Children of about eight and up want a remote-controlled aircraft that looks like a fighter jet but hovers, turns on the spot and forgives a beginner. We need a toy quadcopter shaped like a jet, with a pointed nose, a coloured canopy, wings, tail fins and lit markings on nose, back and wing tips. It is flown indoors and on calm days outdoors. It will hit walls, land hard and be picked up by small hands.

It works with our separate 2.4 GHz hand controller. The battery is charged from a USB lead. An adult must be able to reach it with a common screwdriver, and a child must not be able to without one. No small part may come loose when it is opened. Worn or broken propellers must be replaceable at home without tools.

The toy sells for about 20 dollars with its controller, so the aircraft itself has to be cheap to make and quick to assemble.

| Subject | Target or limit |
|---|---|
| Volume | 100,000 a year |
| Size, to fit the gift box | at most 290 long, 220 wide, 70 high (mm) |
| Flying mass | 72 g |
| Supply | 3.7 V nominal |
| Power drawn in hover | 14 W |
| Flight time in hover | 6 minutes |
| Lift at full throttle | at least 1.4 times the weight |
| Radio reach outdoors | 40 m |
| Bump into a flat wall in level flight | blades do not touch the wall |
| Drop | 1.5 m on to a hard floor, still flies |
| Toy safety | EN 71-1, EN 62115, ASTM F963 |
| Cost of the aircraft, assembled | 6 dollars |

**Design reasoning**

I start with weight, because it sets everything that turns. The 72 g aim gives each rotor 18 g. My first bill does not come out there. The airframe is about 30 g, four motors are 4 × 3.48 = 14 g and the cell is 12.5 g. Covers, gear lids, belly, board, rotors and leads bring the total to about 85 g. I size the drives for 21 g a rotor and carry the overrun to the check.

**Four rotors in a jet's wings**

The rotors could stand on arms outside a small jet body, but then the blades meet the wall first. I sink them into openings in the wings. Each opening has a 38.5 mm radius, with axes 97 mm apart across and 86 mm fore and aft. The 220 mm width would allow openings of 89 mm, with the same rims and spine, and about 14% less ideal hover power. Two in line would then take 187 mm of the length, and the toy would read as four hoops. I stop at 77 mm, with a propeller 71 mm across and just under 3 mm of tip clearance.

Diagonal rotors turn the same way and neighbours turn opposite ways, so the torques cancel. That needs two propellers of each hand.

In hover a rotor needs 1.8 mN m at 10,300 rpm, by estimate. A 7 × 20 brushed coreless motor gives 0.65 mN m an ampere through 0.74 ohm. Driving directly, it would need 1.8 / 0.65 = 2.8 A and turn 2.8² × 0.74 = 5.8 W into heat inside a 7 mm can. Through a 2.5:1 gear it draws 1.3 A, friction included, and loses 1.3 W. Brushless motors would run cooler, but each needs a three-phase driver where a brushed one needs a single transistor. The 6 dollar aim decides for brushed motors and one spur stage.

The voltage adds up. At 10,300 × 2.5 = 25,750 rpm the motor generates 1.75 V, and 1.3 A through 0.81 ohm of winding and wiring adds 1.05 V, so hover takes 2.8 V. At 3.7 V the rotor reaches about 12,500 rpm and 2.7 mN m.

The wheels have module 0.3 with 30 and 12 teeth, on 6.4 mm centres. At 2.7 mN m the tooth force is 2.7 / 4.5 = 0.6 N. The gear is acetal and the pinion PA6, both moulded. A wall round both wheels keeps fingers off the mesh from the side, but hair and fingertips could still enter from above. So each pair has a PP lid, 0.4 mm above the pinion and about 0.9 mm below the blades. A hot tip melts its edge to the wall at three points, and it stays on when the propeller is pulled off. A gap of 0.5 mm remains round the propeller's hub, where a hair could still slip in.

Each rotor shaft runs in two sintered bronze bushes. Their outer faces are 7.3 mm apart and the clearance is 0.04 mm, so the blade tip can wander about 0.2 mm. The shaft's head carries lift into the lower bush. At rest the gear's hub sits on the upper one, with 0.2 mm of end play. Ball bearings would run longer, but eight of them do not fit the price.

The motor stands upright, inboard of the rotor. Its cover below is also the landing foot. Two cover screws sit outboard. The foot stands 11 mm inboard of their line, so a skid would pry the cover open, and a third screw beyond the foot stops that. The overall height comes to about 61 mm.

**One black moulding that carries everything**

A separate frame under a cosmetic shell would need a second set of rings. At 0.7 mm thick and 5 mm high, each weighs 242 × 0.7 × 5 mm³ × 0.0009 g/mm³ = 0.8 g, or 3 g for four, before any screws. I make skin, rings, struts and motor pods as one airframe in impact-grade PP, with skins of 0.7 to 0.8 mm.

At 100,000 a year injection moulding is the obvious process, and the price asks for a mould without slides. So everything draws straight up or down. Struts are channels open below, rotor openings widen upward, bosses and pegs hang from the skin, and walls lean about 1°. Nose and wings stay open underneath, because closing them would add weight.

The canopy is a separate purple PP moulding that shows through seven windows, which avoids masking and paint. The lit markings are 42 small windows. One lamp for each is out of the question, so three lamps feed clear polystyrene light guides in the nose and wing tips, and two on the board light a translucent PP lens in the spine. Canopy, nose lens and wing lenses are heat-staked on pegs. The spine lens is trapped between skin and board.

**A narrow waist for the cell**

The nose reaches 144 mm forward and the tail only 115 mm aft, so the cell has to sit behind the middle. Placed centrally instead of 32 mm aft, its 12.5 g would move the balance 12.5 × 32 / 85 = 4.7 mm forward and put 4.7 / 43 = 11% more load on the front motors.

Aft means between the rear rings, where the gap is 2 × (48.5 − 38.5 − 0.7) = 18.6 mm. A 16 mm wide cell leaves 1.3 mm a side for clearance, trough wall and gap. I choose an 8 × 16 × 52 pouch cell of 500 mAh. It goes up into a bay in the belly, then slides 28.5 mm aft into its trough. A foam pad holds it down on the door, and there is 1 mm of room above it for swelling.

The door hooks over a sill at the rear and closes with one M2 screw at the front. The screw stays in the door and runs in a brass insert, so it survives daily charging, for which the cell unplugs and comes out.

**Board, leads and button**

One 39 × 46 mm board hangs in the spine with its sockets facing down. The motor and lamp leads are then plugged in the open before the belly goes on. Motor leads run up the cover and along the inboard strut, and pass a notch in the ring wall. Lamp leads are pinched between pairs of pins. Lamp plugs have a 1.25 mm pitch and motor plugs 2.0 mm, so they cannot be swapped.

A motor draws 1.95 A at full throttle and 4.6 A when blocked. The controller stops all four once one has passed 2.5 A for 0.3 s. With all four at full throttle the cell gives 7.9 A, within its 9 A connector. A 31 mm wire, a quarter wave at 2.4 GHz, serves the radio. The power button is a flexing tab of the skin over a switch on the board.

**Putting it together**

The airframe lies on its back, except for the upper bushes, gears, gear lids and propellers, which go in from above. The order is:

1. canopy and light guides, then their lamps
2. bushes, shafts and gears, then the gear lids
3. motors with their pinions, then the covers
4. spine lens, board and plugs
5. belly, cell and door
6. propellers

All 21 tapping screws are the same 1.4 × 4. Propellers should pull off by hand. A motor needs its three cover screws out and, to reach its plug, the battery door off and the belly's five screws out, two of which lie inside the bay.

**Against the brief**

The model still has the mouldings at their full weight.

- Size: met, 259 × 196 × 61 mm against 290 × 220 × 70 mm.
- Mass: missed, about 85 g against 72 g. At least 13 g must come out of the mouldings before release, the airframe first. Where skin can be left out, or thinned and still fill the mould, has to be worked out, and it may cost strength in the drop.
- Supply: met, one 3.7 V cell.
- USB charging: open. The cell comes out for it, but a USB lead to fit its BT2.0 plug isn't in the model yet and has to be specified.
- Hover power: missed. The cell gives 4.4 A by estimate, and 4.4 A × 3.7 V = 16.3 W against 14 W, which follows from the mass. At 72 g it would be about 16.3 × (72 / 85)^1.5 = 13 W, close enough to the limit to need measuring in hover.
- Flight time: 0.5 Ah / 4.4 A is 6.8 minutes, or 6.1 on nine tenths of the charge. To be tested.
- Lift: (12,500 / 10,300)² × 4 × 21 g / 85 g = 1.45 times the weight at 3.7 V, but about 1.36 when the cell sags to 3.5 V. Missed at the end of the charge, and all of it wants a thrust stand. At 72 g the low figure becomes 1.36 × 85 / 72 = 1.6.
- Wall bump: met, since the rim stands about 6 mm outside the blade tips. At the rear outer corners the skin alone would lie about 2 mm below the blade tips and leave them open to a finger from the side. The ring wall therefore rises there to about 1.5 mm above the tips, for 0.3 g in all.
- Tool-free propeller change: to be tested. It is a push fit, of about 30 N by estimate.
- Drop: to be tested. A 5 mm stop from 1.5 m is 300 g, or some 62 N a foot if all four land together, and I expect the struts to be the weak point. Their bending under that load has to be worked out first, and their section enlarged if it is too much.
- Radio reach and evenness of the lights: to be tested.
- Hovering, turning on the spot and forgiving a beginner: to be tested in flight. The board has a gyro and a barometer to steady the aircraft.
- Toy safety: to be tested, with a pull on the gear lids and with hair at the gap round the hubs. Fingers can also reach the blades from above and below, so the harm at full throttle must be measured, and the blades softened or screened if they injure. The door needs a screwdriver and keeps its screw. The foam pad is only squeezed into a 1 mm high frame, and must be glued if the sliding cell can work it loose.
- Volume: not shown yet. Moulded plastics and headed shafts suit 100,000 a year, but mould cavities and assembly time are still to be worked out.
- Cost: not costed, so parts and labour must be priced against the 6 dollars before release. Brushed motors, straight-pull moulds, unpainted colours and one size of tapping screw serve it.

design.py (build123d, millimetres) builds the pieces and their assembly, and ends with product, the parts list, where each made piece names the folder of its shop programs. Its other words: bodies: what moves as one, the first standing still; joins: how the copies of a body hold; joints: a tree, each at 0 in the pose drawn; couples: gears, screws, belts and cables; followers: pushed along until they touch; cables: drawn only; order: each copy with the way it comes from, and how far; show: about six seconds of the product at work; set: formed after fitting; limbs: a latch, tab or flap that bends as part of its piece; yearly: how many are made in a year; spec: the ratings, loads, sizes and flows of such a product; turn: leaves its place by turning; drives: what moves each axis; balances: it walks, flies, swims or balances; tolerances: datums, sizes and fits that matter, by piece. Part 1 of 2:

FILE: design.py
"""Toy quadcopter with the body of a fighter jet. The nose points to -y, its left side is +x."""
import math
from copy import deepcopy
from functools import cache

from build123d import *
from build123d.topology.shape_core import SkipClean


# ---- Mouldings
WALL = 0.7
SKIN, WING_SKIN = 0.8, 0.7  # top of the fuselage and of the wings, measured upright
DRAFT = 1
PANEL_LINE_W, PANEL_LINE_DEPTH = 0.9, 0.25
PRESS = 0.1  # interference of plastic seats on metal
SLIP = 0.1  # clearance a side between mouldings
LOW, HIGH = 20, 66  # the skin lies between these levels

# ---- Rotor pattern: x, y, and the heading of the inboard strut, under which the motor stands
ROTOR_X, ROTOR_Y, STRUT_ANGLE = 48.5, 43, 42.5
ROTORS = {"front left": (ROTOR_X, -ROTOR_Y, 180 - STRUT_ANGLE), "front right": (-ROTOR_X, -ROTOR_Y, STRUT_ANGLE),
          "rear right": (-ROTOR_X, ROTOR_Y, -STRUT_ANGLE), "rear left": (ROTOR_X, ROTOR_Y, STRUT_ANGLE - 180)}
BLADE_HEADINGS = {"front left": 43, "front right": 79, "rear right": 104, "rear left": 20}
ANTICLOCKWISE = ("front right", "rear left")  # the other two are their mirror images, so that the torques cancel
RING_R, RING_Z = 38.5, 33  # rotor opening, and the level at which it has that radius

# ---- Plan of the left half, nose to tail: two points are a line, more are a curve
NOSE = [(0, -144.3), (8.5, -143.4), (16.5, -141.2)]
FLANK = [
    [(16.5, -141.2), (22.3, -138.3), (26, -134)], [(26, -134), (25.8, -133.2)],
    [(25.8, -133.2), (35.8, -119.6), (44.8, -107.9), (54.8, -96), (64.2, -85.5), (70.7, -79), (77.8, -73.1),
     (84, -65.6), (88.5, -56.7), (91.3, -46.2), (93.3, -34), (95, -22.6), (96.3, -12)],
    [(96.3, -12), (97.2, -11.6)],
    [(97.2, -11.6), (98, 10), (96.8, 31)],
    [(96.8, 31), (94.5, 38), (92.2, 46), (89.8, 56), (85, 66), (78, 73.8), (70.7, 80), (65.5, 86), (59.8, 95), (51.4, 111.3)],
    [(51.4, 111.3), (39.5, 108.6)], [(39.5, 108.6), (39.3, 83.4)], [(39.3, 83.4), (33, 82)], [(33, 82), (29.8, 85)],
    [(29.8, 85), (32, 93)], [(32, 93), (33.3, 109)]]
TAIL = [(33.3, 109), (17, 112.9), (0, 114.7)]
HEM_Z = 30.3  # at the bridges
HEM = [(-150, 33), (-135, 34.4), (-100, 35.2), (-72, 34.2), (-50, 32.3), (-20, 30.7), (5, HEM_Z), (43, 31), (72, 30.2),
       (90, 33), (106, 34), (120, 33.6)]  # lower edge of the body: y, z

# ---- Top surfaces: the x of each column, then y and the heights
FORE_WING = ((10, 28, 46, 64, 82, 100), {
    -150: (37.2, 36.7, 36.1, 34.8, 33.1, 30.9), -120: (40, 39.7, 39.1, 37.7, 35.6, 33), -90: (42.3, 42, 41.3, 39.9, 37.6, 34.3),
    -60: (43.4, 43, 42.6, 41.2, 38.3, 34.4), -30: (44, 43.6, 43, 41.6, 38.4, 33.2), 0: (44, 43.6, 43, 41.4, 38.2, 31.8)})
AFT_WING = ((25, 40, 55, 70, 80, 90, 100), {
    -28: (48, 47.6, 46.6, 44, 41.6, 38.2, 32.4), 0: (47.5, 47.2, 46.2, 43.9, 41.3, 37.7, 31.8), 25: (44.6, 44.2, 43.8, 42, 39.8, 36.6, 31.6),
    50: (41.4, 40.9, 40, 38.2, 36.3, 34.2, 31.6), 75: (40, 39.3, 36.8, 34.6, 33.6, 32.6, 31.4),
    98: (40.3, 39.2, 36.7, 34.5, 33.4, 32.4, 31.4), 120: (40.3, 39, 36.4, 34.4, 33.4, 32.4, 31.4)})
NOSE_PANEL = ((15, 37, 59), {-137: (39.6, 39, 37.8), -103: (43.9, 43.2, 42.1), -69: (46.4, 45.7, 44.5)})
# Fuselage: y, crown height, shoulder x and z, waist x and z
FUSELAGE = [(-149, 35.3, 16.3, 34.9, 16.8, 33), (-141, 39.6, 16, 38.9, 16.9, 36.2), (-132, 44.4, 15.5, 42.4, 17.3, 38.6),
            (-123, 48.6, 15, 46.2, 17.5, 40.6), (-113, 52.4, 14.8, 49.8, 17.6, 42.6), (-103, 55.3, 15.3, 52.2, 17.9, 44.2),
            (-90, 58.1, 16.8, 53.6, 19, 46), (-76, 60, 18.2, 54.5, 20.5, 47.4), (-60, 60.8, 18.3, 56, 21, 48),
            (-40, 60.2, 17.3, 56.9, 21, 48), (-18, 56.7, 16.3, 54.2, 21, 47.3), (0, 53.8, 15.7, 51.9, 21, 46.1),
            (22, 49.8, 15.1, 48.4, 21, 44.4), (42, 44.8, 14.6, 43.7, 20.6, 39.6), (60, 40.9, 14.4, 40, 20, 35.2),
            (78, 37.8, 14.4, 37.2, 20, 32)]
CROWN_POWER, CROWN_HALF, STATIONS = 2.5, 23, 16
LEDGE_LINE = [(-150, 36.4), (-141, 38.3), (-132, 40.1), (-117, 43), (-105, 45.1), (-90, 47.2), (-74, 48.6), (-55, 49.2)]
DECK_LINE = [(60, 42.6), (72, 41.8), (85, 40.3), (93, 39.1), (105, 37.1), (118, 34.8)]

# ---- Fields of the left half, in plan
FORE_FIELD = [(20, -146), (99, -146), (99, -2), (66, -12), (50, -43), (20, -60)]
AFT_FIELD = [(57.8, -25), (71, -27), (99.5, -7.1), (99.5, 116), (36, 116), (36, 84.2), (27, 84.2), (27, 72), (57.8, 43)]
AFT_STEP_LEAN = 35  # the side wing's sloping front step
LEDGE_FIELD = [(13, -139), (15, -143), (25.4, -143), (25.6, -115), (26, -99), (27.6, -68), (13, -60)]
DECK_FIELD = [(-3, 73.3), (14.7, 73.3), (24.5, 71), (29.6, 72), (29.6, 82.4), (35, 86), (35, 117), (-3, 117)]
PANEL_FIELD = [(21, -131), (26.2, -131), (32.3, -122.8), (32.5, -109.1), (38.4, -99.9), (52.5, -80.3), (53, -75), (36.8, -75), (27, -92), (21, -100)]
STRAKE_FIELD, STRAKE_H = [(35.3, -118.7), (49.3, -101.5), (63.4, -85.1), (76.3, -70.3), (62, -70), (56.7, -79.5), (44.4, -96.3), (35.2, -110)], 2.5
RIM_PLATES, RIM_PLATE_H = [[(83, -57), (87.7, -56), (90, -49.8), (85, -47.4)], [(85, -45.9), (90.2, -48.4), (92.4, -35.1), (83, -28.4)]], 1.3
AFT_RIM_FIELD, AFT_RIM_Z = [(70, 32), (93, 20), (99, 95), (45, 95), (47, 65)], 38  # here the ring wall stands over the skin, to fence the blades
BRIDGE_FIELD, BRIDGE_Z = [(15, -22), (62, -12), (62, 12), (15, 22)], 37.2
GUSSET_FIELD, GUSSET_Z = [(17, 9.4), (17, -21), (34.5, -12), (34.5, -6.8)], 41.4  # an open pocket behind the front ring's wall, closed by a slanting rib
GUTTER_X, GUTTER_SLOPE = 26, 36  # from here the bridge falls toward the spine, between the ring walls
TAIL_STEP_FIELD, TAIL_STEP_Z = [(12, 58), (27, 66), (27, 77), (12, 77)], 36.6

# ---- Panel lines, in plan
NOSE_LINES = [[(-3, -134), (7.6, -129.3), (17.5, -133.3)], [(6.8, -141.6), (7.1, -136.3)], [(7.1, -135.3), (7.6, -129.6), (8.5, -123.9)], [(8.6, -122.9), (9.2, -118.8)]]
SPINE_LINES = [[(5.5, 21.5), (11.6, 31)]]
SPINE_FIELDS = [[(12.2, -30), (20, -30), (20, -3), (12.4, -14)], [(13.6, -9.6), (20, -0.4), (20, 32), (9.4, 17.5), (9.8, -2.6)]]  # sunken, on the shoulders
SPINE_FLUTES, FLUTE_FROM, FLUTE_TO = [(0.5, 3.2), (4.3, 6.3), (7.4, 10.8)], -60, -14.6
LEDGE_LINES = [[(17.8, -142), (17.9, -137.3), (22, -131.5), (22.2, -121.4), (26.6, -114.6)]]
PANEL_LINES = [[(27.6, -90.9), (40.4, -99.7)], [(38.6, -77.6), (49.8, -86)]]
WING_LINES = [[(76.5, -17.4), (90.3, -10.4), (91.5, 6), (91, 26.1), (99, 31.4)], [(66.6, -12), (66.6, 7.3), (78.4, 11.4), (78.4, 21)],
              [(42, 78), (42, 112)], [(50.4, 78), (50.4, 113)]]
DECK_LINES = [[(11.6, 116), (11.8, 90.9), (18.9, 90.8), (31, 84.3)], [(19, 91), (32, 111.2)]]

# ---- Tail fins: x, and the outline in y and z
FIN_T, FIN_ROUND = 1.3, 1.2
FINS = [(13.7, [(63.6, 39), (75.3, 47.6), (87.8, 47.1), (88, 39.4), (73.8, 41.2), (73.8, 37.6)]),
        (7, [(69.2, 38.6), (74.2, 43.2), (104.8, 42.7), (105, 36.6), (88, 39.4), (73.8, 41.2), (73.8, 37.9)])]

# ---- Canopy: the middle lines of its ribs round each pane of the left half
RIB_W, RIB_H = 1.3, 0.6
PANE_TIP = 0.7  # pointed panes end in a flat
PEAK, TIP, CHEEK, KNEE, HEEL, BACK, SILL = (0, -112.8), (6.4, -118.2), (14.3, -105.4), (11.2, -78.3), (8.3, -62.4), (0, -60.7), (17.5, -74.1)
RING_EDGE = [(18.2, -68.3), (13.9, -62.2), (11.1, -55.8)]
MAIN_PANE = [PEAK, TIP, CHEEK, KNEE, HEEL, BACK]
SIDE_PANES = [[CHEEK, SILL, KNEE], [KNEE, SILL, HEEL], [HEEL, SILL, *RING_EDGE]]
SILL_RIBS = [[(17, -74.2), (22, -76.6)], [(17, -74.4), (22.5, -70.2)], [(14.6, -105.4), (16.6, -105.6)]]
CANOPY_PEGS, CANOPY_EAR = [(0, -116.5), (0, -57)], (11, 8.4)

# ---- Light windows of the left half
NOSE_STREAK = [(18.5, -132.4), (19.9, -131.2), (20.1, -121), (22.4, -116.7), (18.7, -116.5)]
NOSE_WINDOWS = [(20.9, -111.4, 3.5, 5.2), (21.1, -103.6, 3.5, 5.2), (21.5, -95.8, 3.4, 5.2), (22.1, -88.2, 3.3, 5), (22.6, -80.9, 3, 4.8), (22.5, -75.6, 2.2, 2.2)]  # x, y, width, length
WINDOW_POCKET = 0.45
SPINE_DASHES, SPINE_DASH, SPINE_DASH_FIRST, SPINE_DASH_STEP = 8, (1, 3.4), (18.2, -13.6), (-0.13, 4.1)
WING_DASHES, WING_DASH, WING_DASH_FIRST, WING_DASH_STEP = 6, (1.5, 4.2), (94.4, -3.4), (0, 5.2)
# Backs of the lenses, their pegs and their lamps
NOSE_LENS_BACK = [(0, -98), (18.4, -98), (17.6, -133.2), (20.8, -132.4), (23.6, -117), (24.8, -82), (24.4, -76), (23.4, -74.3), (20.6, -73.8), (18.8, -92), (0, -92)]
SPINE_LENS_BACK = [(0, -18.6), (15.5, -18.6), (19.3, -15), (19.3, 14), (17.2, 17.4), (0, 17.4)]
SPINE_LENS_GAP = [(0, -14.8), (15.6, -14.8), (14.8, 13.4), (0, 13.4)]
WING_LENS_BACK = [(92, -6.4), (95.7, -6.4), (95.7, 25.6), (92, 25.6), (90.5, 15), (86.2, 12.4), (85.4, 8), (74.6, 7), (74.6, 1), (90.5, 0)]
NOSE_PEGS, WING_PEGS = [(21.3, -99.7)], [(88.8, 10)]
SPINE_LEGS, LEG_D = [(8, -16.7), (8, 15.4)], 1.6  # the spine's lens stands on the board, whose screws hold it against the skin
NOSE_LAMP, WING_LAMP = (0, -95), (77.5, 4)
PEG_D, PEG_L, PEG_HOLE, COLLAR_D = 1.6, 3.7, 1.75, 3.7
STAKE_STOCK, STAKE_HEAD = 2.4, (3.2, 2.2)  # a hot tip melts this much of each peg into a head, so wide at its rim and at its crown
WIRE_SLOT, WIRE_PIN_L, NOSE_PINS_Y = 0.5, 4, -47  # pairs of pins pinch the lamps' leads, one over the other, in the bridges and behind the canopy
LAMP_D, LAMP_H, LAMP_DROP, LAMP_FLANGE, LAMP_LEG = 3, 4.2, 7.4, 1, 1  # T-1 lamp
GUIDE_T, MIRROR_R = 1.1, 1.1  # light guides, and the 90 degree cone that turns the lamp's light into them

# ---- Power button, a tab of the spine
BUTTON_Y, BUTTON_D, BUTTON_H = -7.6, 10.4, 0.6
TAB_W, TAB_ROOT, SLIT = 8, 1.5, 0.8
STEM_D, STEM_GAP, BUTTON_SWING = 2.5, 0.35, 3.8  # the swing, in degrees, closes the gap and works the switch

# ---- Struts, along the radius from the rotor: r, z
STRUT_W = 4.9
STRUT_WALL = 0.8
STRUT_TOP = [(4, 26.4), (13, 26.7), (21, 28.2), (30, 30.4), (41, 31.6)]
SEAM_Z, LUG_Z = 21.8, 27
STRUT_BOTTOM = [(14, SEAM_Z), (21, 23), (29, 25.3), (36.5, LUG_Z)]
LUG_FLATS, LUG_SLOPE = (10, 4.5, 4.5), [(0, LUG_Z), (3.5, 28.5), (7, 31), (14, 36)]  # the ring wall dips to each strut: half its flat, then run and z
NOTCH_W, NOTCH_TOP = 2.2, 29.6  # wire way through the ring wall

# ---- Gears: module 0.3, 20 degrees
MODULE, GEAR_TEETH, PINION_TEETH, PINION_SHIFT, BACKLASH = 0.3, 30, 12, 0.3, 0.04
RATIO = GEAR_TEETH / PINION_TEETH
CENTRES = 6.4
GEAR_Z, GEAR_FACE, GEAR_HUB_D, GEAR_HUB_L = 26.2, 2, 3, 0.4
PINION_Z, PINION_FACE = 24.4, 4.8
GEAR_GATE_R, GATE_WELL_D, GATE_WELL_DEPTH = 1.6, 1.1, 0.5  # the gear's gate is sunk in a well; the propeller's stands in the gap over the gear
PINION_BORE, PINION_VENT = 0.93, 0.6  # the step between them stops on the motor shaft's end

# ---- Pod
POD_R, POD_MOTOR_R, POD_KNEE_Z, POD_TOP_Z, POD_LEAN = 7, 5.3, 25.6, 29.6, 0.6  # the top clears the pinion by 0.4 and carries the gear lid
LID_LIP, LID_GAP = 0.8, 0.4  # the lid's lip inside the wall, and its least gap round the propeller's hub
GUARD_R, GUARD_MOTOR_R, PINION_HOLE = 5.6, 3.9, 4.9
MOTOR_D, MOTOR_L, MOTOR_SHAFT_D, MOTOR_SHAFT_OUT, MOTOR_Z = 7, 20, 1, 5, 23.3  # 720 coreless motor
SLEEVE_Z, TUBE_D, TUBE_BORE = 19, 4.8, 2.2
BUSH_BORE, BUSH_D, BUSH_L = 1.5, 3, 2
UPPER_BUSH_Z, LOWER_BUSH_Z = GEAR_Z - GEAR_HUB_L - BUSH_L, 18.5
SHAFT_D, SHAFT_L, HEAD_D, HEAD_H, END_PLAY = 1.46, 16, 2.6, 0.7, 0.2
SHAFT_Z = LOWER_BUSH_Z - END_PLAY
GEAR_SEAT = 0.3  # the journal ends so far inside the gear's hub, which stops on its shoulder and so sets the end play
JOURNAL_L = GEAR_Z - GEAR_HUB_L + GEAR_SEAT - SHAFT_Z
KNURL_D, KNURL_BLANK, HUB_BORE = 1.2, 1.14, 1.11  # a straight knurl under gear and propeller, which passes clear through the bushes; drawn at its crests
HUB_BAND, SOCKET_BAND = 0.035, 0.045  # the moulded bores that grip shafts and motors are held to plus or minus this

# ---- Motor cover
COVER_Z, WELL_R, FOOT_ROUND, COVER_SCREW_R, COVER_LUG_D = 16.4, 4.65, 1.8, 9.2, 4.5
VENT_R, VENT_W, VENT_TOP = 2.4, 2.6, 13  # two slots in the well cool the motor
ARM_SCREW_R, ARM_BOSS_D, ARM_ROOT_W = 14.8, 2.8, 6  # the third screw, inboard of the foot; the motor's leads pass either side of its boss
ARM_SEAT_Z, ARM_SEAT_END = SLEEVE_Z - WALL, ARM_SCREW_R + 2.4
ARM_KEEL = [(CENTRES, 0), (11.3, 0), (12.4, 1.4), (12.7, ARM_SEAT_Z), (ARM_SEAT_END, ARM_SEAT_Z), (23, 20), (30, 22.4), (37.5, 24.2)]  # r, z

# ---- Propeller
PROP_Z, PROP_TOP, HUB_D, HUB_RING_D, HUB_RING_H, RECESS_D, RECESS_DEPTH = GEAR_Z + GEAR_FACE + 0.5, 38, 4.5, 5.2, 2.6, 3, 2
BLADES = 3
BLADE_PLAN = [(1.2, 1.5), (1.2, -1.1), (9.1, -8.1), (35.3, -5.6), (35.8, 0.2)]
BLADE_ROWS = [(0, 1.4, 37.2, 9.8, 7.1), (9, 1, 37, 8.9, 5.8), (22, 0.5, 36.6, 7.2, 3.5), (38, 0, 36, 5.2, 1.3)]  # r, leading edge y and z, chord, drop
BLADE_T, BLADE_EDGE_T, BLADE_CAMBER = 0.95, 0.6, 0.3
PROP_GRIP, PROP_GUIDE = 1.2, 1.25  # the hub grips only this length of knurl, with 30 N against the gear's 120 N, and slides over the rest
PIP_D, PIP_H, PIP_R = 1.6, 0.25, 12  # pips under the clockwise propellers' blades match pips on the belly at their struts

# ---- Screws for plastics: size, length, pilot hole
SMALL_SCREW = (1.4, 4, 1.1)
BOSS_D, POST_D, PILOT_DEPTH = 3, 4.8, 9

# ---- Cell: it lies aft, in the waist between the rear rings, and balances the long nose
CELL_W, CELL_L, CELL_T, CELL_FRONT, CELL_Z, CELL_PLAY = 16, 52, 8, 6, 29.4, 0.3  # 801650 pouch cell
CELL_END_PLAY, CELL_SWELL = 0.5, 1  # free at each end, and over the cell, which grows thicker with age
CELL_REAR, CELL_TOP = CELL_FRONT + CELL_L, CELL_Z + CELL_T
PAD_T, PAD_SIZE, PAD_CORNER, PAD_Y = 3, (12, 16), 2, 19
PAD_FRAME_H, PAD_SQUEEZE = 1, 0.5  # a frame under the bay's roof grips the pad, which presses the cell on to the door's rails
PAD_SET = PAD_FRAME_H + CELL_SWELL
CELL_RIB_X, CELL_RIB_L = 4.5, 10  # two ribs of the spine keep the cell's tail down

# ---- Belly: the cell goes up into its bay, then slides aft into a trough
BELLY_WALL, BAY_WALL = 0.75, 0.9  # its flats, and its upright walls
BELLY_HALF = 29.5
BELLY_Z = LUG_Z - BELLY_WALL
BAY_TOP = CELL_TOP + PAD_SET
ROOF_Z = BAY_TOP + BELLY_WALL
BAY_HALF, BAY_FRONT, BAY_REAR = 9.6, -32, 30
SILL_L, SILL_T = 3.3, 1
TROUGH_FRONT, TROUGH_H, TROUGH_END, TROUGH_LIP_H = BAY_REAR + SILL_L, 5, 66, 0.6  # the lip meets the rear bulkhead
UPSTAND_Z, UPSTAND_FIELD = 31.5, [(BAY_HALF + 0.3, 32.6), (BAY_HALF + 0.3, 27.5), (11.4, 27.5), (13.5, 23.2), (17, 23.2), (17, 32.6)]  # it laps the ring walls beside the bay
SKID_FROM, SKID_HEADING, SKID = (17.4, -19), -122, [(0, 23.6), (2.6, 22.7), (5.2, 22.7), (8, 24.2), (10.4, BELLY_Z)]  # along it, z
BELLY_PIP = (17, 13.5)
# Its screws: x, y, the belly's underside there, and the level where post meets boss
HALF_BELLY_SCREWS = [(6.3, -28.2, BAY_TOP, 42.5), (25, 0, BELLY_Z, 30.8), (0, 62.6, CELL_Z - BELLY_WALL, 32)]
BELLY_SCREWS = HALF_BELLY_SCREWS + [(-x, *rest) for x, *rest in HALF_BELLY_SCREWS if x]
BULKHEAD_T, LEAD_NOTCH, NOSE_NOTCH_X, WING_NOTCH_Y = 0.6, (2.2, 1.8), 8.4, 4.5  # four bulkheads of the airframe meet the belly and shut the board in

# ---- Battery door: a ribbed tray, with a tongue over the sill and a captive screw
DOOR_Z, DOOR_GAP, DOOR_RIB_T, DOOR_RIB_Z, DOOR_RAIL_X = BELLY_Z - BELLY_WALL, 0.25, 0.9, 32, 4.5
TONGUE_W, TONGUE_L, TONGUE_T, TONGUE_Z = 13, 3, 1.3, BELLY_Z + SILL_T + SLIP
DOOR_SCREW_Y, DOOR_BOSS_D, DOOR_SEAT_Z, DOOR_COLLAR_T, DOOR_HOLE, DOOR_SWING = -27.8, 5.6, 27.1, 1.2, 1.6, 8
DOOR_SCREW = dict(thread=2, pitch=0.4, length=4, neck=(1.4, 1.6), head=(3.5, 1.3))  # M2; driven once through the door's hole, it stays there by its neck
INSERT_D, INSERT_L, INSERT_Z = 3, 3, DOOR_SEAT_Z + DOOR_COLLAR_T

# ---- Flight board: it hangs in the spine, chips up and sockets down
BOARD_Z, BOARD_T, BOARD_HALF_X, BOARD_HALF_Y, BOARD_CORNER = 41.8, 0.8, 19.5, 23, 12
BOARD_TOP = BOARD_Z + BOARD_T
BOARD_SCREWS = [(x, y) for x in (-6, 6) for y in (-20.6, 19.6)]
BOARD_HOLE = 1.7
SOCKET_X = 14.3
MOTOR_SOCKETS = {name: (math.copysign(SOCKET_X, x), math.copysign(9.6, y), math.copysign(90, y)) for name, (x, y, _) in ROTORS.items()}  # x, y, heading from pin 1, the plus, to pin 2
LAMP_SOCKETS = {"left": (SOCKET_X, 2.7, 90), "right": (-SOCKET_X, 2.7, 90), "nose": (SOCKET_X, -2.7, 90)}
MOTOR_PLUG = dict(pitch=2, size=(5.9, 4.5, 6), pin=0.5, hole=0.75, proud=2, tail=0.8)  # PH wire-to-board series
LAMP_PLUG = dict(pitch=1.25, size=(4.3, 3.2, 4.2), pin=0.32, hole=0.5, proud=1.2, tail=0.8)  # 1.25 mm series: it fits no motor's socket
CELL_PLUG = dict(pitch=2, size=(6.2, 3.6, 6.5), pin=0.7, proud=4.5, tail=0)  # BT2.0 battery connector, its round pins drawn square
PIGTAIL_AT, PIGTAIL = (0, -20.4), dict(pitch=3, hole=1)  # the cell's socket hangs on 40 of lead, and comes out of the bay to be unplugged
CELL_SOCKET_AT = (0, -7, BELLY_Z + CELL_PLUG["size"][1] / 2)  # stowed ahead of the cell
SWITCH_W, SWITCH_BODY_H, SWITCH_H, SWITCH_BUTTON_D, SWITCH_GUIDE, SWITCH_TRAVEL = 6, 3.5, 5, 3.5, 2, 0.25
BAROMETER_AT, BAROMETER, FOAM, FOAM_CORNER = (-6.6, 1.5), (2, 2.5, 1), (7, 7, 6), 1
AERIAL_AT, AERIAL_HOLE, AERIAL_D, AERIAL_SLEEVE, AERIAL_L, AERIAL_RISE, AERIAL_DROOP = (1.2, 20.8), 0.6, 0.5, 0.9, 31, 3, 9  # a quarter wave at 2.4 GHz
MOTOR_WIRE, LAMP_WIRE, CELL_WIRE = 0.7, 0.6, 1.2

UP = (Align.CENTER, Align.CENTER, Align.MIN)


# ======== Construction helpers

def lean(height, angle=DRAFT):
    return height * math.tan(math.radians(angle))


def inset(points, by):
    """The polygon moved inward by one distance, or by one for each edge."""
    ring = [Vector(p) for p in points]
    edges = list(zip(ring, ring[1:] + ring[:1]))
    hand = math.copysign(1, sum(a.cross(b).Z for a, b in edges))
    normals = [Vector(a.Y - b.Y, b.X - a.X).normalized() * hand for a, b in edges]
    by = by if isinstance(by, list) else [by] * len(ring)
    moved = []
    for k, p in enumerate(ring):
        m, n = normals[k - 1], normals[k]
        det = m.cross(n).Z
        shift = n * by[k] if abs(det) < 1e-6 else Vector(by[k - 1] * n.Y - by[k] * m.Y, by[k] * m.X - by[k - 1] * n.X) / det
        moved.append((p.X + shift.X, p.Y + shift.Y))
    return moved


def blunted(points, flat):
    """The polygon with a flat in place of each corner that is sharper than 30 degrees."""
    ring, result = [Vector(p) for p in points], []
    for before, p, after in zip(ring[-1:] + ring, ring, ring[1:] + ring[:1]):
        a, b = (before - p).normalized(), (after - p).normalized()
        result += [p + side * flat / (a - b).length for side in (a, b)] if a.get_angle(b) < 30 else [p]
    return [(p.X, p.Y) for p in result]


def both_sides(half):
    """A polygon that starts and ends on the centre line, with its mirror image."""
    whole = half + [(-x, y) for x, y in half[-2:0:-1]]
    return [p for k, p in enumerate(whole) if p[0] or p[1] != whole[k - 1][1]]  # no corner in the middle of a straight edge


def rectangle(x, y, width, length):
    return [(x + a * width / 2, y + b * length / 2) for a, b in ((-1, -1), (1, -1), (1, 1), (-1, 1))]


def ribbon(line, width):
    """The outline of a stroke along a polyline."""
    spots = [Vector(p) for p in line]
    normals = [Vector(a.Y - b.Y, b.X - a.X).normalized() for a, b in zip(spots, spots[1:])]
    mitres = [(m + n) / (1 + m.dot(n)) * width / 2 for m, n in zip(normals[:1] + normals, normals + normals[-1:])]
    return [(q.X, q.Y) for q in [p + m for p, m in zip(spots, mitres)] + [p - m for p, m in zip(spots, mitres)][::-1]]


def prism(points, z0=LOW, z1=HIGH, draft=0, level=38):
    """An upright prism that has the given outline at level, and narrows upward by the draft (one, or one for each edge)."""
    drafts = draft if isinstance(draft, list) else [draft] * len(points)
    wires = [Wire.make_polygon([(*p, z) for p in inset(points, [lean(z - level, a) for a in drafts])]) for z in (z0, z1)]
    return Solid.make_loft(wires, ruled=True) if any(drafts) else Solid.extrude(Face(wires[0]), (0, 0, z1 - z0))


def turned(profile, x=0, y=0):
    """A polygon in r and z, revolved about the upright through x, y."""
    return Pos(x, y) * Solid.revolve(Face(Wire.make_polygon([(r, 0, z) for r, z in profile])), 360, Axis.Z)


def cone(x, y, d0, z0, d1, z1):
    return turned([(0, z0), (d0 / 2, z0), (d1 / 2, z1), (0, z1)], x, y)


def under_grid(grid, depth=50):
    """All that lies under a smooth surface through rows of points."""
    return Solid.extrude(Face.make_surface_from_array_of_points(grid, tol=0.05, min_deg=3, max_deg=3), (0, 0, -depth))


def under_table(table):
    columns, rows = table
    return under_grid([[Vector(x, y, z) for x, z in zip(columns, heights)] for y, heights in rows.items()])


def under_line(line, half=110):
    """All that lies under a curve in y and z, across the whole span."""
    top = [Vector(-half, y, z) for y, z in line]
    sides = Wire.make_polygon([top[-1], (-half, top[-1].Y, -20), (-half, top[0].Y, -20), top[0]], close=False)
    return Solid.extrude(Face(Wire([Edge.make_spline(top), *sides.edges()])), (2 * half, 0, 0))


def sunk(shape, depth):
    return Pos(0, 0, -depth) * deepcopy(shape)


def height(shape, x, y):
    """The level of a shape's top at x, y."""
    return max(point.Z for point, _ in shape.find_intersection_points(Axis((x, y, 0), (0, 0, 1))))


def united(shapes):
    return shapes[0].fuse(*shapes[1:]) if shapes[1:] else shapes[0]


def common(a, b):
    return Part(a.intersect(b).solids())


def engraved(top, lines, fields=()):
    """A top surface with its panel lines and sunken fields."""
    strokes = united([prism(p) for p in [*(ribbon(line, PANEL_LINE_W) for line in lines), *fields]])
    return Part(top.solids()) - (Part(strokes.solids()) - sunk(top, PANEL_LINE_DEPTH))


def with_mirror(half):
    """A left half that ends on the centre plane, joined to its mirror image."""
    with SkipClean():
        return half.fuse(half.mirror(Plane.YZ), glue=True)


def bars(*plans, z0=LOW):
    return Part(united([prism(plan, z0) for plan in plans]).solids())


def pilot_hole(x, y, z, depth, d):
    """A cored hole with a lead-in; it runs up from z, or down if depth is negative."""
    way = math.copysign(1, depth)
    return turned([(0, z - 0.2 * way), (d / 2 + 0.3, z - 0.2 * way), (d / 2, z + 0.3 * way), (d / 2, z + depth), (0, z + depth)], x, y)


def at_rotor(name):
    x, y, heading = ROTORS[name]
    return Location((x, y, 0), (0, 0, heading))


LEFT_ROTORS = [at_rotor("front left"), at_rotor("rear left")]


# ======== The skin. Each body takes "depth": 0 is the outside, 1 the room inside the wall

@cache
def stations():
    """The fuselage's rows at even steps."""
    ys = [row[0] for row in FUSELAGE]
    curves = [Edge.make_spline([(row[0], row[k], row[k + 1]) for row in FUSELAGE], parameters=ys) for k in (1, 2, 4)]
    spots = [[curve.geom_adaptor().Value(ys[0] + (ys[-1] - ys[0]) * k / STATIONS).Coord() for curve in curves] for k in range(STATIONS + 1)]
    return [(crown[0], crown[1], *shoulder[1:], *waist[1:]) for crown, shoulder, waist in spots]


@cache
def surface(name):
    if name == "crown":
        across = [CROWN_HALF * k / 4 for k in range(-4, 5)]
        return under_grid([[Vector(x, y, top - (top - z) * (abs(x) / half) ** CROWN_POWER) for x in across] for y, top, half, z, _, _ in stations()])
    if name in ("ledge", "deck", "hem"):
        return under_line({"ledge": LEDGE_LINE, "deck": DECK_LINE, "hem": HEM}[name])
    return under_table({"fore": FORE_WING, "aft": AFT_WING, "panel": NOSE_PANEL}[name])


@cache
def flank(depth=0):
    """The left side of the fuselage: shoulder slope, and the wall under it."""
    sections = []
    for y, top, x0, z0, x1, z1 in stations():
        over = top + 2
        x = x0 - (x1 - x0) * (over - z0) / (z0 - z1)
        sections.append(Wire.make_polygon([(-3, y, LOW), (x1 + lean(z1 - LOW, 1.5), y, LOW), (x1, y, z1), (x, y, over), (-3, y, over)]))
    return Pos(-WALL * depth, 0, -WALL * depth / 2) * Solid.make_loft(sections)


@cache
def fuselage(depth):
    return common(sunk(surface("crown"), SKIN * depth), flank(depth))


def planform(depth):
    """The outline of the left half, with its draft."""
    mirrored = lambda run: [(-x, y) for x, y in run[::-1]]
    runs = [mirrored(NOSE)[:-1] + NOSE, *FLANK, TAIL[:-1] + mirrored(TAIL), *(mirrored(run) for run in FLANK[::-1])]
    wires = []
    for z in (LOW, HIGH):
        ring = [Vector(*p, z) for p in inset([p for run in runs for p in run[:-1]], WALL * depth + lean(z - 37))]
        ring, edges = ring + ring[:1], []
        for run in runs:
            spots, ring = ring[:len(run)], ring[len(run) - 1:]
            edges.append(Edge.make_spline(spots) if len(run) > 2 else Edge.make_line(*spots))
        wires.append(Wire(edges))
    return common(Solid.make_loft(wires, ruled=True), Solid.make_box(120, 400, 120, Plane((-depth, -200, -30))))


def opening(grow, z0=10, z1=70):
    """A rotor opening about the origin; it widens upward."""
    return cone(0, 0, 2 * (RING_R + grow + lean(z0 - RING_Z)), z0, 2 * (RING_R + grow + lean(z1 - RING_Z)), z1)


def nose_windows():
    return [NOSE_STREAK, *(rectangle(*window) for window in NOSE_WINDOWS)]


def canopy_outline():
    return both_sides([PEAK, TIP, CHEEK, SILL, *RING_EDGE, HEEL, BACK])


def pane(cell):
    return blunted(inset(cell, RIB_W / 2), PANE_TIP)


def dashes(count, size, first, step, grow=0):
    """A row of round-ended windows, as upright bars."""
    with BuildPart() as row:
        with BuildSketch(Plane.XY.offset(LOW)):
            with Locations(*[(first[0] + k * step[0], first[1] + k * step[1]) for k in range(count)]):
                RectangleRounded(size[0] + 2 * grow, size[1] + 2 * grow, 0.4 * size[0] + grow)
        extrude(amount=HIGH - LOW)
    return row.part


def spine_dashes(grow=0):
    return dashes(SPINE_DASHES, SPINE_DASH, SPINE_DASH_FIRST, SPINE_DASH_STEP, grow)


def wing_dashes(grow=0):
    return dashes(WING_DASHES, WING_DASH, WING_DASH_FIRST, WING_DASH_STEP, grow)


def dressed_fuselage():
    """The fuselage with its panel lines, flutes, canopy frame and button."""
    crown = surface("crown")
    flutes = [[(a, FLUTE_FROM), (b, FLUTE_FROM), (b, FLUTE_TO), (a, FLUTE_TO)] for a, b in SPINE_FLUTES]
    with BuildPart() as symbol:
        with BuildSketch(Plane.XY.offset(LOW)):
            with Locations((0, BUTTON_Y)):
                Circle(0.33 * BUTTON_D)
                Circle(0.22 * BUTTON_D, mode=Mode.SUBTRACT)
            with Locations((0, BUTTON_Y - 0.25 * BUTTON_D)):
                Rectangle(0.33 * BUTTON_D, 0.4 * BUTTON_D, mode=Mode.SUBTRACT)
                SlotOverall(0.4 * BUTTON_D, 0.11 * BUTTON_D, rotation=90)
        extrude(amount=HIGH - LOW)
    raised = [common(prism(inset(canopy_outline(), -RIB_W / 2), 45), sunk(crown, -RIB_H)),
              common(cone(0, BUTTON_Y, BUTTON_D - 0.2, 45, BUTTON_D - 0.2, HIGH), sunk(crown, -BUTTON_H)),
              common(symbol.part, sunk(crown, -BUTTON_H - PANEL_LINE_DEPTH))]
    with BuildPart() as body:
        add([engraved(crown, NOSE_LINES + SPINE_LINES, flutes + SPINE_FIELDS), *raised])
        add(flank(), mode=Mode.INTERSECT)
        add(common(common(bars(*(ribbon(rib, RIB_W) for rib in SILL_RIBS), z0=44), flank(-RIB_H)), sunk(crown, 0.2)))
    return body.part


def fin(x, outline):
    top = max(z for _, z in outline)
    side = Face(Wire.make_polygon([(x - 2, y, z) for y, z in outline]))
    blade = Solid.extrude(side.fillet_2d(FIN_ROUND, side.vertices().sort_by(Axis.Z)[-2:]), (4, 0, 0))
    return common(blade, prism(rectangle(x, 85, FIN_T, 60), 35, top + 1, DRAFT, top))


def bridge(depth):
    """The sunken bridge between spine and side wing, with its gutter. The ring walls and a slanting rib stand over the gutter."""
    top, inner, outer = BRIDGE_Z - WALL * depth, BRIDGE_FIELD[0][0] - 1, BRIDGE_FIELD[1][0] + 1
    knee = GUTTER_X + lean(WALL * depth, GUTTER_SLOPE / 2)
    section = [(inner, LOW), (outer, LOW), (outer, top), (knee, top), (inner, top - lean(knee - inner, GUTTER_SLOPE))]
    plan = prism(inset(BRIDGE_FIELD, WALL * depth), LOW, top, DRAFT)
    floor = common(plan, Solid.extrude(Face(Wire.make_polygon([(x, -30, z) for x, z in section])), (0, 60, 0)))
    if depth:
        return floor
    front, rear = (cone(ROTOR_X, y, 2 * (RING_R + WALL + 0.4), LOW, 2 * (RING_R + WALL + 0.1), GUSSET_Z + 1) for y in (-ROTOR_Y, ROTOR_Y))
    gusset = prism(GUSSET_FIELD, LOW, GUSSET_Z, DRAFT)
    pocket = Part([prism(inset(GUSSET_FIELD, [-1, -1, -1, WALL + 0.1]), LOW, HIGH, -DRAFT)]) - front
    return floor + common(plan, rear) + (Part([gusset]) - pocket)


@cache
def hull(depth):
    """The left half of the body, solid, reaching below its hem."""
    side, top = WALL * depth, WING_SKIN * depth
    field = lambda points, draft=DRAFT, z1=HIGH, level=38: prism(inset(points, side), LOW, z1, draft, level)
    roof = lambda name, lines=(), fields=(): engraved(surface(name), lines, fields) if lines and not depth else sunk(surface(name), top)
    pockets = [inset(window, -WINDOW_POCKET) for window in nose_windows()]
    aft_drafts = [DRAFT, AFT_STEP_LEAN] + [DRAFT] * (len(AFT_FIELD) - 2)
    level = lambda plan, z: field(plan, z1=z - side)
    with BuildPart() as fore:
        add(common(field(FORE_FIELD), roof("fore")))
        add(common(field(STRAKE_FIELD, 0), sunk(surface("fore"), top - STRAKE_H)))
        add(common(field(PANEL_FIELD, 0), roof("panel", PANEL_LINES)))
        if not depth:
            add(common(bars(*RIM_PLATES, z0=30), sunk(surface("fore"), -RIM_PLATE_H)))
    with BuildPart() as aft:
        add(common(field(DECK_FIELD), roof("deck", DECK_LINES)))
        add(level(TAIL_STEP_FIELD, TAIL_STEP_Z))
        if not depth:
            add([fin(*row) for row in FINS])
        add(common(field(AFT_FIELD, aft_drafts, 49), roof("aft", WING_LINES)))
        add(bridge(depth))
        if not depth:
            add(common(prism(AFT_RIM_FIELD), cone(ROTOR_X, ROTOR_Y, 2 * (RING_R + WALL + 0.4), LOW, 2 * (RING_R + WALL + 0.1), AFT_RIM_Z)))
    with BuildPart() as body:
        add(fore.part)
        add([aft.part, common(field(LEDGE_FIELD, level=45), roof("ledge", LEDGE_LINES, pockets))])
        add(fuselage(depth) if depth else dressed_fuselage())
        add(planform(depth) - [place * opening(side) for place in LEFT_ROTORS], mode=Mode.INTERSECT)
    return body.part


# ======== Struts and pod, about the rotor axis; the motor stands on +x

def eight(r, motor_r, z):
    """The pod's outline: two circles with a rounded waist."""
    with BuildSketch() as outline:
        Circle(r, align=Align.CENTER)
        with Locations((CENTRES, 0)):
            Circle(motor_r)
        fillet(outline.vertices().filter_by(lambda v: abs(v.Y) > 1), 2)
    return Pos(0, 0, z) * outline.face().outer_wire()


def eights(*levels):
    return Solid.make_loft([eight(*level) for level in levels], ruled=True)


def arch(r, top, width):
    """A strut's section: round on top, with drafted sides."""
    half, spring = width / 2, top - width / 2
    foot = half + lean(spring - 15)
    legs = Wire.make_polygon([(r, half, spring), (r, foot, 15), (r, -foot, 15), (r, -half, spring)], close=False)
    return Wire([Edge.make_three_point_arc((r, -half, spring), (r, 0, top), (r, half, spring)), *legs.edges()])


def strut(depth):
    return Solid.make_loft([arch(r, z - STRUT_WALL * depth, STRUT_W - 2 * STRUT_WALL * depth) for r, z in STRUT_TOP])


@cache
def under_struts():
    """All that lies under the struts and the pod's seam."""
    curve = [Vector(r, 0, z) for r, z in STRUT_BOTTOM]
    rest = Wire.make_polygon([curve[-1], (45, 0, LUG_Z), (45, 0, -10), (0, 0, -10), (0, 0, SEAM_Z), curve[0]], close=False)
    return Rot(0, 0, 60) * Solid.revolve(Face(Wire([Edge.make_spline(curve, [(1, 0, 0), (1, 0, 0.1)]), *rest.edges()])), 360, Axis.Z)


def three(shape):
    return [Rot(0, 0, angle) * deepcopy(shape) for angle in (0, 120, 240)]


def cover_screws():
    return [(COVER_SCREW_R * math.cos(a), COVER_SCREW_R * math.sin(a)) for a in (math.radians(120), math.radians(240))]


def strut_channels(depth):
    """The hollows of the struts; the inboard one leads the motor's wires through the ring wall."""
    _, *outer = three(strut(depth))
    closed = turned([(POD_R + 3.6, 14), (RING_R - 0.6, 14), (RING_R - 1, 34), (POD_R + 4, 34)])
    return [Part([strut(depth)]) - cone(0, 0, 2 * ARM_SEAT_END - 1.2, 14, 2 * ARM_SEAT_END - 0.4, 34), *(common(channel, closed) for channel in outer)]


@cache
def spider():
    """A pod with its three struts."""
    floor, (size, length, pilot) = MOTOR_Z + WALL, SMALL_SCREW
    tube_top, tube_foot, seat, socket = UPPER_BUSH_Z + BUSH_L - 0.1, LOWER_BUSH_Z + 0.1, (BUSH_D - PRESS) / 2, (MOTOR_D - PRESS) / 2
    collar = Solid.make_loft([arch(RING_R - 1.6, STRUT_TOP[-1][1] - 0.5, STRUT_W - 0.3), arch(RING_R + 1, STRUT_TOP[-1][1] + 1.3, STRUT_W + 2.8)], ruled=True)
    with BuildPart() as part:
        add(three(strut(0)) + three(collar))
        add(opening(WALL / 2), mode=Mode.INTERSECT)
        add(eights((POD_R + 0.1, POD_MOTOR_R + 0.1, 16), (POD_R - 0.1, POD_MOTOR_R - 0.1, POD_KNEE_Z), (POD_R - POD_LEAN, POD_MOTOR_R - POD_LEAN, POD_TOP_Z)))
        add(under_struts(), mode=Mode.SUBTRACT)
        # gear guard above the floor, hollow under it
        add(eights((GUARD_R - 0.1, GUARD_MOTOR_R - 0.1, floor), (GUARD_R + 0.02, GUARD_MOTOR_R + 0.02, POD_TOP_Z + 1)), mode=Mode.SUBTRACT)
        add(cone(0, 0, 2 * (POD_R - 1), LOW, 2 * (POD_R - 1.1), MOTOR_Z), mode=Mode.SUBTRACT)
        # motor socket and bush tube
        add(cone(CENTRES, 0, MOTOR_D + 1.5, SLEEVE_Z, MOTOR_D + 1.7, MOTOR_Z + 0.2))
        add(turned([(0, tube_foot), (TUBE_D / 2 - 0.1, tube_foot), (TUBE_D / 2, MOTOR_Z + 0.4), (TUBE_D / 2 - 0.1, tube_top), (0, tube_top)]))
        add(turned([(0, 18), (socket + 0.3, 18), (socket + 0.3, SLEEVE_Z), (socket, SLEEVE_Z + 0.5), (socket, MOTOR_Z),
                    (PINION_HOLE / 2, MOTOR_Z), (PINION_HOLE / 2, floor + 0.1), (0, floor + 0.1)], CENTRES), mode=Mode.SUBTRACT)
        add(turned([(0, tube_foot), (seat + 0.2, tube_foot), (seat, tube_foot + 0.3), (seat, LOWER_BUSH_Z + BUSH_L), (TUBE_BORE / 2, LOWER_BUSH_Z + BUSH_L),
                    (TUBE_BORE / 2, UPPER_BUSH_Z), (seat, UPPER_BUSH_Z), (seat, tube_top - 0.3), (seat + 0.2, tube_top), (0, tube_top)]), mode=Mode.SUBTRACT)
        add(cone(ARM_SCREW_R, 0, ARM_BOSS_D - 0.1, SLEEVE_Z, ARM_BOSS_D, SEAM_Z + 0.5))
        add([pilot_hole(x, y, SEAM_Z, length - WALL + 0.5, pilot) for x, y in cover_screws()] + strut_channels(1), mode=Mode.SUBTRACT)
        add(pilot_hole(ARM_SCREW_R, 0, SLEEVE_Z, POD_KNEE_Z - SLEEVE_Z, pilot), mode=Mode.SUBTRACT)
    return part.part


def ring_lugs():
    """Where the ring wall dips to meet the three struts."""
    lugs = []
    for angle, flat in zip((0, 120, 240), LUG_FLATS):
        run, top = LUG_SLOPE[-1]
        with BuildPart() as lug:
            with BuildSketch(Plane.YZ.offset(RING_R - 10)):
                with BuildLine():
                    for side in (-1, 1):
                        Spline(*[(side * (flat + s), z) for s, z in LUG_SLOPE], tangents=[(side, 0), (side, 0.8)])
                    Line((-flat, LUG_Z), (flat, LUG_Z))
                    Line((-flat - run, top), (flat + run, top))
                make_face()
            extrude(amount=14, dir=(1, 0, 0))
            add(opening(WALL + 0.4), mode=Mode.INTERSECT)
        lugs.append(Rot(0, 0, angle) * lug.part)
    return lugs


def wire_notch():
    return prism(rectangle(RING_R, 0, 4, NOTCH_W), LOW, NOTCH_TOP, DRAFT, NOTCH_TOP)


# ======== Airframe

@cache
def peg_places():
    """x, y and the skin's height at each peg of the left half."""
    rows = ("crown", CANOPY_PEGS), ("ledge", NOSE_PEGS), ("aft", WING_PEGS)
    return [(x, y, height(surface(name), x, y)) for name, pegs in rows for x, y in pegs]


def wire_pins():
    """The pins of the left half; their tapered tips lead the wires in."""
    r, apart = PEG_D / 2, (PEG_D + WIRE_SLOT) / 2
    places = [(ROTOR_X, -apart, BRIDGE_Z), (ROTOR_X, apart, BRIDGE_Z), (apart, NOSE_PINS_Y, height(surface("crown"), 0, NOSE_PINS_Y))]
    return [turned([(0, z - WIRE_PIN_L), (r - 0.35, z - WIRE_PIN_L), (r, z - WIRE_PIN_L + 0.7), (r, z + 1), (0, z + 1)], x, y) for x, y, z in places]


def button_slit():
    with BuildPart() as slit:
        with BuildSketch(Plane.XY.offset(48)):
            for grow, mode in ((SLIT, Mode.ADD), (0, Mode.SUBTRACT)):
                with Locations((0, BUTTON_Y)):
                    Circle(BUTTON_D / 2 + grow, mode=mode)
                    Rectangle(TAB_W + 2 * grow, TAB_ROOT - BUTTON_Y + SLIT - grow, align=(Align.CENTER, Align.MIN), mode=mode)
        extrude(amount=12)
    return slit.part


def boss(x, y, z):
    """A screw boss that hangs from the skin down to z."""
    top = height(bridge(1), x, y) + WALL if x > BOARD_HALF_X else height(surface("crown"), x, y)
    return cone(x, y, BOSS_D, z, BOSS_D + 2 * lean(top + 5 - z, DRAFT / 2), top + 5) - pilot_hole(x, y, z, min(top - z - 1.4, PILOT_DEPTH), SMALL_SCREW[2])


def peg(x, y, z, staked):
    """A peg that hangs from the skin at z: straight as moulded, or with its end melted into a head of the same volume."""
    r, (rim, crown), neck = PEG_D / 2, STAKE_HEAD, z - PEG_L
    tip = neck - (3 * PEG_D ** 2 * (STAKE_STOCK - 0.1) / (rim ** 2 + rim * crown + crown ** 2) if staked else STAKE_STOCK)
    end = [(crown / 2, tip), (rim / 2, neck), (r, neck)] if staked else [(r - 0.25, tip), (r, tip + 0.4)]
    return turned([(0, tip), *end, (r, z + 1), (0, z + 1)], x, y)


def hanging_rib(plan, z):
    return prism(plan, z, HIGH, -DRAFT / 2, z)

def bulkheads():
    """Ribs across the four tunnels that lead to the board, with notches for the lamps' leads; the rear one is the cell's stop."""
    (wide, high), front_y, front_z, side_x = LEAD_NOTCH, BAY_FRONT - BULKHEAD_T / 2 + 0.2, ROOF_Z + 2 * SLIP, BELLY_HALF - WALL / 2
    front = hanging_rib(rectangle(0, front_y, 40, BULKHEAD_T), front_z) - prism(rectangle(NOSE_NOTCH_X + wide, front_y, 2 * wide, 3), LOW, front_z + high)
    side = hanging_rib(rectangle(side_x, 0, BULKHEAD_T, 30), HEM_Z - SLIP) - prism(rectangle(side_x, WING_NOTCH_Y, 3, wide), LOW, HEM_Z + high)
    rear_y, rib_z = CELL_REAR + CELL_END_PLAY + BULKHEAD_T / 2, CELL_TOP + CELL_SWELL
    rear = hanging_rib(rectangle(0, rear_y, 34, BULKHEAD_T), HEM_Z - 1)
    ramp = [(rear_y, rib_z), (CELL_REAR - CELL_RIB_L / 2, rib_z), (CELL_REAR - 1.5 * CELL_RIB_L, rib_z + 7), (rear_y, rib_z + 7)]
    keeper = Solid.extrude(Face(Wire.make_polygon([(CELL_RIB_X - 1, y, z) for y, z in ramp])), (2, 0, 0))
    return [front, side, rear + common(keeper, hanging_rib(rectangle(CELL_RIB_X, CELL_REAR, BULKHEAD_T, 4 * CELL_RIB_L), CELL_TOP))]


def airframe_room(staked):
    """The hollow under the skin, round the button's stem, the pegs and pins, the screw bosses and the bulkheads"""
    stem_z = BOARD_TOP + SWITCH_H + STEM_GAP
    stem = cone(0, BUTTON_Y, STEM_D, stem_z, STEM_D + 2 * lean(HIGH - stem_z), HIGH)
    bosses = [boss(x, y, z) for x, y, _, z in HALF_BELLY_SCREWS] + [boss(x, y, BOARD_TOP) for x, y in BOARD_SCREWS if x > 0]
    with BuildPart() as room:
        add(hull(1))
        add([stem, *(peg(*place, staked) for place in peg_places()), *wire_pins(), *bosses, *bulkheads()], mode=Mode.SUBTRACT)
    return room.part


@cache
def airframe_half(staked):
    lugs = [place * lug for place in LEFT_ROTORS for lug in ring_lugs()]
    windows = [*(prism(pane(cell), 46) for cell in [both_sides(MAIN_PANE), *SIDE_PANES]), bars(*(inset(window, -SLIP) for window in nose_windows())) - below("ledge", 1),
               common(spine_dashes(SLIP), prism(rectangle(18, 0, 6, 50), 44)), wing_dashes(SLIP), button_slit()]
    with BuildPart() as half:
        add(hull(0))
        add([airframe_room(staked), Part([surface("hem")]) - lugs], mode=Mode.SUBTRACT)
        add(windows + [place * wire_notch() for place in LEFT_ROTORS], mode=Mode.SUBTRACT)
        add([place * deepcopy(spider()) for place in LEFT_ROTORS])
    return half.part


@cache
def make_airframe():
    with BuildPart() as airframe:
        add(with_mirror(airframe_half(staked=True)), clean=False)
    return airframe.part


# ======== Canopy and lenses: each lies under the skin and shows through its windows; all but the spine's are staked on pegs

BACK_TOP, BACK_MIDDLE, BACK_BOTTOM = 0.05, 0.45, 0.85  # under the skin


def below(name, gap=None):
    """All that lies this far under the named surface's skin, or with no gap given under its outside."""
    depth = 0 if gap is None else gap + (SKIN if name in ("crown", "fuselage") else WING_SKIN)
    return fuselage(depth / SKIN) if name == "fuselage" else sunk(surface(name), depth)


def lamp_level(name, lamp):
    return height(surface(name), *lamp) - LAMP_DROP


def mirror_level(name, lamp):
    return height(below(name, BACK_TOP), *lamp) - MIRROR_R


def inlay(name, back, blocks, pegs=(), lamp=None, legs=()):
    """A back plate that follows the named surface, with blocks that rise flush with it, and collars for its pegs or legs down to the board.
    With a lamp it is a light guide, and has a socket under a conical mirror."""
    levels = [(x, y, height(below(name), x, y) - PEG_L) for x, y in pegs]
    stubs = [cone(x, y, COLLAR_D, z, COLLAR_D + 0.2, z + 6) for x, y, z in levels]
    stubs += [cone(x, y, LEG_D, BOARD_TOP, LEG_D + 2 * lean(HIGH - BOARD_TOP, DRAFT / 2 + 0.1), HIGH) for x, y in legs]
    holes = [pilot_hole(x, y, z + 3.2, -5, PEG_HOLE) for x, y, z in levels]
    if lamp:
        z, socket = lamp_level(name, lamp), LAMP_D + SLIP + 2 * GUIDE_T
        apex = mirror_level(name, lamp)
        stubs.append(cone(*lamp, socket, z, socket + 2 * lean(8), z + 8))
        holes += [pilot_hole(*lamp, z, LAMP_H + 0.1, LAMP_D + SLIP), cone(*lamp, 0.2, apex, 0.2 + 4 * MIRROR_R, apex + 2 * MIRROR_R)]
    with BuildPart() as part:
        add([common(back, below(name, BACK_TOP)), common(blocks, below(name))])
        add(below(name, BACK_TOP + GUIDE_T if lamp else BACK_BOTTOM), mode=Mode.SUBTRACT)
        add([common(stub, below(name, BACK_MIDDLE)) for stub in stubs])
        if holes:
            add(holes, mode=Mode.SUBTRACT)
    return part.part


def paired(plans):
    """Outlines or rows of points of the left half, and their mirror images."""
    return [*plans, *([(-x, y) for x, y in plan] for plan in plans)]


def canopy_hollow(depth):
    return common(prism(inset(both_sides(MAIN_PANE), RIB_W / 2 + SLIP + WALL * depth), 30), sunk(surface("crown"), (WALL + 0.05) * depth))


@cache
def make_canopy():
    ears = [rectangle(x, y + 2 * math.copysign(1, SILL[1] - y), *CANOPY_EAR) for x, y in CANOPY_PEGS]
    back = bars(inset(canopy_outline(), RIB_W / 2 + 0.3), *ears, z0=40)
    panes = bars(*(inset(pane(cell), SLIP) for cell in [both_sides(MAIN_PANE), *paired(SIDE_PANES)]), z0=41)
    with BuildPart() as canopy:
        add(inlay("crown", back, panes, CANOPY_PEGS))
        add(canopy_hollow(1), mode=Mode.SUBTRACT)
    return canopy.part


@cache
def make_nose_lens():
    with BuildPart() as lens:
        add(inlay("ledge", bars(both_sides(NOSE_LENS_BACK)), bars(*paired(nose_windows())), sum(paired([NOSE_PEGS]), []), NOSE_LAMP))
    return lens.part


def spine_lens_half():
    return inlay("fuselage", bars(SPINE_LENS_BACK, z0=40) - bars(SPINE_LENS_GAP), spine_dashes(), legs=SPINE_LEGS)


def make_spine_lens():
    with BuildPart() as lens:
        add(with_mirror(spine_lens_half()), clean=False)
    return lens.part


@cache
def make_wing_lens_left():
    with BuildPart() as lens:
        add(inlay("aft", bars(WING_LENS_BACK), wing_dashes(), WING_PEGS, WING_LAMP))
    return lens.part


def make_wing_lens_right():
    with BuildPart() as lens:
        add(mirror(make_wing_lens_left(), Plane.YZ, mode=Mode.PRIVATE))
    return lens.part


# ======== Propeller

def blade_sheet(side):
    """All that lies under a blade's upper face (1), middle (0) or lower face (-1)."""
    chordwise = [-0.25, 0, 0.25, 0.5, 0.75, 1, 1.25]
    thick = lambda f: BLADE_EDGE_T + (BLADE_T - BLADE_EDGE_T) * 4 * f * (1 - f)
    return under_grid([[Vector(r, y - f * chord, z - drop * f * (1 - BLADE_CAMBER + BLADE_CAMBER * f) + side * thick(f) / 2) for f in chordwise]
                       for r, y, z, chord, drop in BLADE_ROWS], 20)


@cache
def propeller_form(pips):
    """An anticlockwise propeller."""
    with BuildPart() as blade:
        with BuildSketch(Plane.XY.offset(PROP_Z)) as plan:
            Polygon(*BLADE_PLAN, align=None)
            fillet(plan.vertices().sort_by(Axis.X)[-1], 2)
            fillet(plan.vertices().filter_by(lambda v: v.Y < -5), 0.8)
        extrude(amount=12)
        add(blade_sheet(1), mode=Mode.INTERSECT)
        add(blade_sheet(-1), mode=Mode.SUBTRACT)
        if pips:
            add(common(cone(PIP_R, -3, PIP_D, PROP_Z, PIP_D, PROP_TOP), blade_sheet(0)) - sunk(blade_sheet(-1), PIP_H))
    ring_z, bore_top = PROP_TOP - HUB_RING_H, SHAFT_Z + SHAFT_L  # the hub stops on the shaft's end
    grip_z = bore_top - 0.2 - PROP_GRIP
    with BuildPart() as propeller:
        with BuildSketch(Plane.XZ) as hub:
            Polygon((PROP_GUIDE / 2 + 0.3, PROP_Z), (HUB_D / 2 - lean(ring_z - PROP_Z), PROP_Z), (HUB_D / 2, ring_z - 0.3), (HUB_RING_D / 2, ring_z),
                    (HUB_RING_D / 2, PROP_TOP), (RECESS_D / 2, PROP_TOP), (RECESS_D / 2, PROP_TOP - RECESS_DEPTH), (0, PROP_TOP - RECESS_DEPTH),
                    (0, bore_top), (HUB_BORE / 2, bore_top), (HUB_BORE / 2, grip_z), (PROP_GUIDE / 2, grip_z - 0.2), (PROP_GUIDE / 2, PROP_Z + 0.3), align=None)
            fillet(hub.vertices().group_by(Axis.Y)[-1], 0.35)
        revolve(axis=Axis.Z)
        with PolarLocations(0, BLADES):
            add(blade.part - cone(0, 0, RECESS_D + 0.8, PROP_Z, RECESS_D + 0.8, HIGH))
    return propeller.part


def make_propeller_ccw():
    with BuildPart() as propeller:
        add(propeller_form(pips=False))
    return propeller.part


def make_propeller_cw():
    with BuildPart() as propeller:
        add(mirror(propeller_form(pips=True), Plane.XZ, mode=Mode.PRIVATE))
    return propeller.part


# ======== Gears and shaft

def wheel_outline(teeth, shift=0):
    """Involute teeth; one points along +x."""
    pitch = MODULE * teeth / 2
    base, tip, root = pitch * math.cos(math.radians(20)), pitch + MODULE * (1 + shift), pitch - MODULE * (1.35 - shift)
    involute = lambda r: math.tan(a := math.acos(min(base / r, 1))) - a
    thickness = MODULE * (math.pi / 2 + 2 * shift * math.tan(math.radians(20))) - BACKLASH
    half = lambda r: thickness / (2 * pitch) + involute(pitch) - involute(r)
    spot = lambda r, a: (r * math.cos(a), r * math.sin(a))
    radii = [root + (tip - root) * k / 5 for k in range(6)]
    with BuildSketch() as outline:
        with BuildLine():
            for k in range(teeth):
                a, step = 2 * math.pi * k / teeth, 2 * math.pi / teeth
                for side in (-1, 1):
                    Spline(*[spot(r, a + side * half(r)) for r in radii])
                ThreePointArc(spot(tip, a - half(tip)), spot(tip, a), spot(tip, a + half(tip)))
                ThreePointArc(spot(root, a + half(root)), spot(root, a + step / 2), spot(root, a + step - half(root)))
        make_face()
    return outline.sketch


@cache
def make_gear():
    with BuildPart() as gear:
        extrude(wheel_outline(GEAR_TEETH), amount=GEAR_FACE, dir=(0, 0, 1))
        add(cone(0, 0, GEAR_HUB_D - 0.4, -GEAR_HUB_L, GEAR_HUB_D, 0))  # thrust face
        add(cone(0, 0, SHAFT_D + 0.2, -GEAR_HUB_L, SHAFT_D + 0.1, GEAR_SEAT - GEAR_HUB_L), mode=Mode.SUBTRACT)
        Hole(HUB_BORE / 2)
        with Locations((GEAR_GATE_R, 0, GEAR_FACE)):
            Hole(GATE_WELL_D / 2, GATE_WELL_DEPTH)
    return gear.part


@cache
def make_pinion():
    with BuildPart() as pinion:
        extrude(wheel_outline(PINION_TEETH, PINION_SHIFT), amount=PINION_FACE, dir=(0, 0, 1))
        add(pilot_hole(0, 0, 0, MOTOR_Z + MOTOR_SHAFT_OUT - PINION_Z, PINION_BORE), mode=Mode.SUBTRACT)
        Hole(PINION_VENT / 2)
    return pinion.part
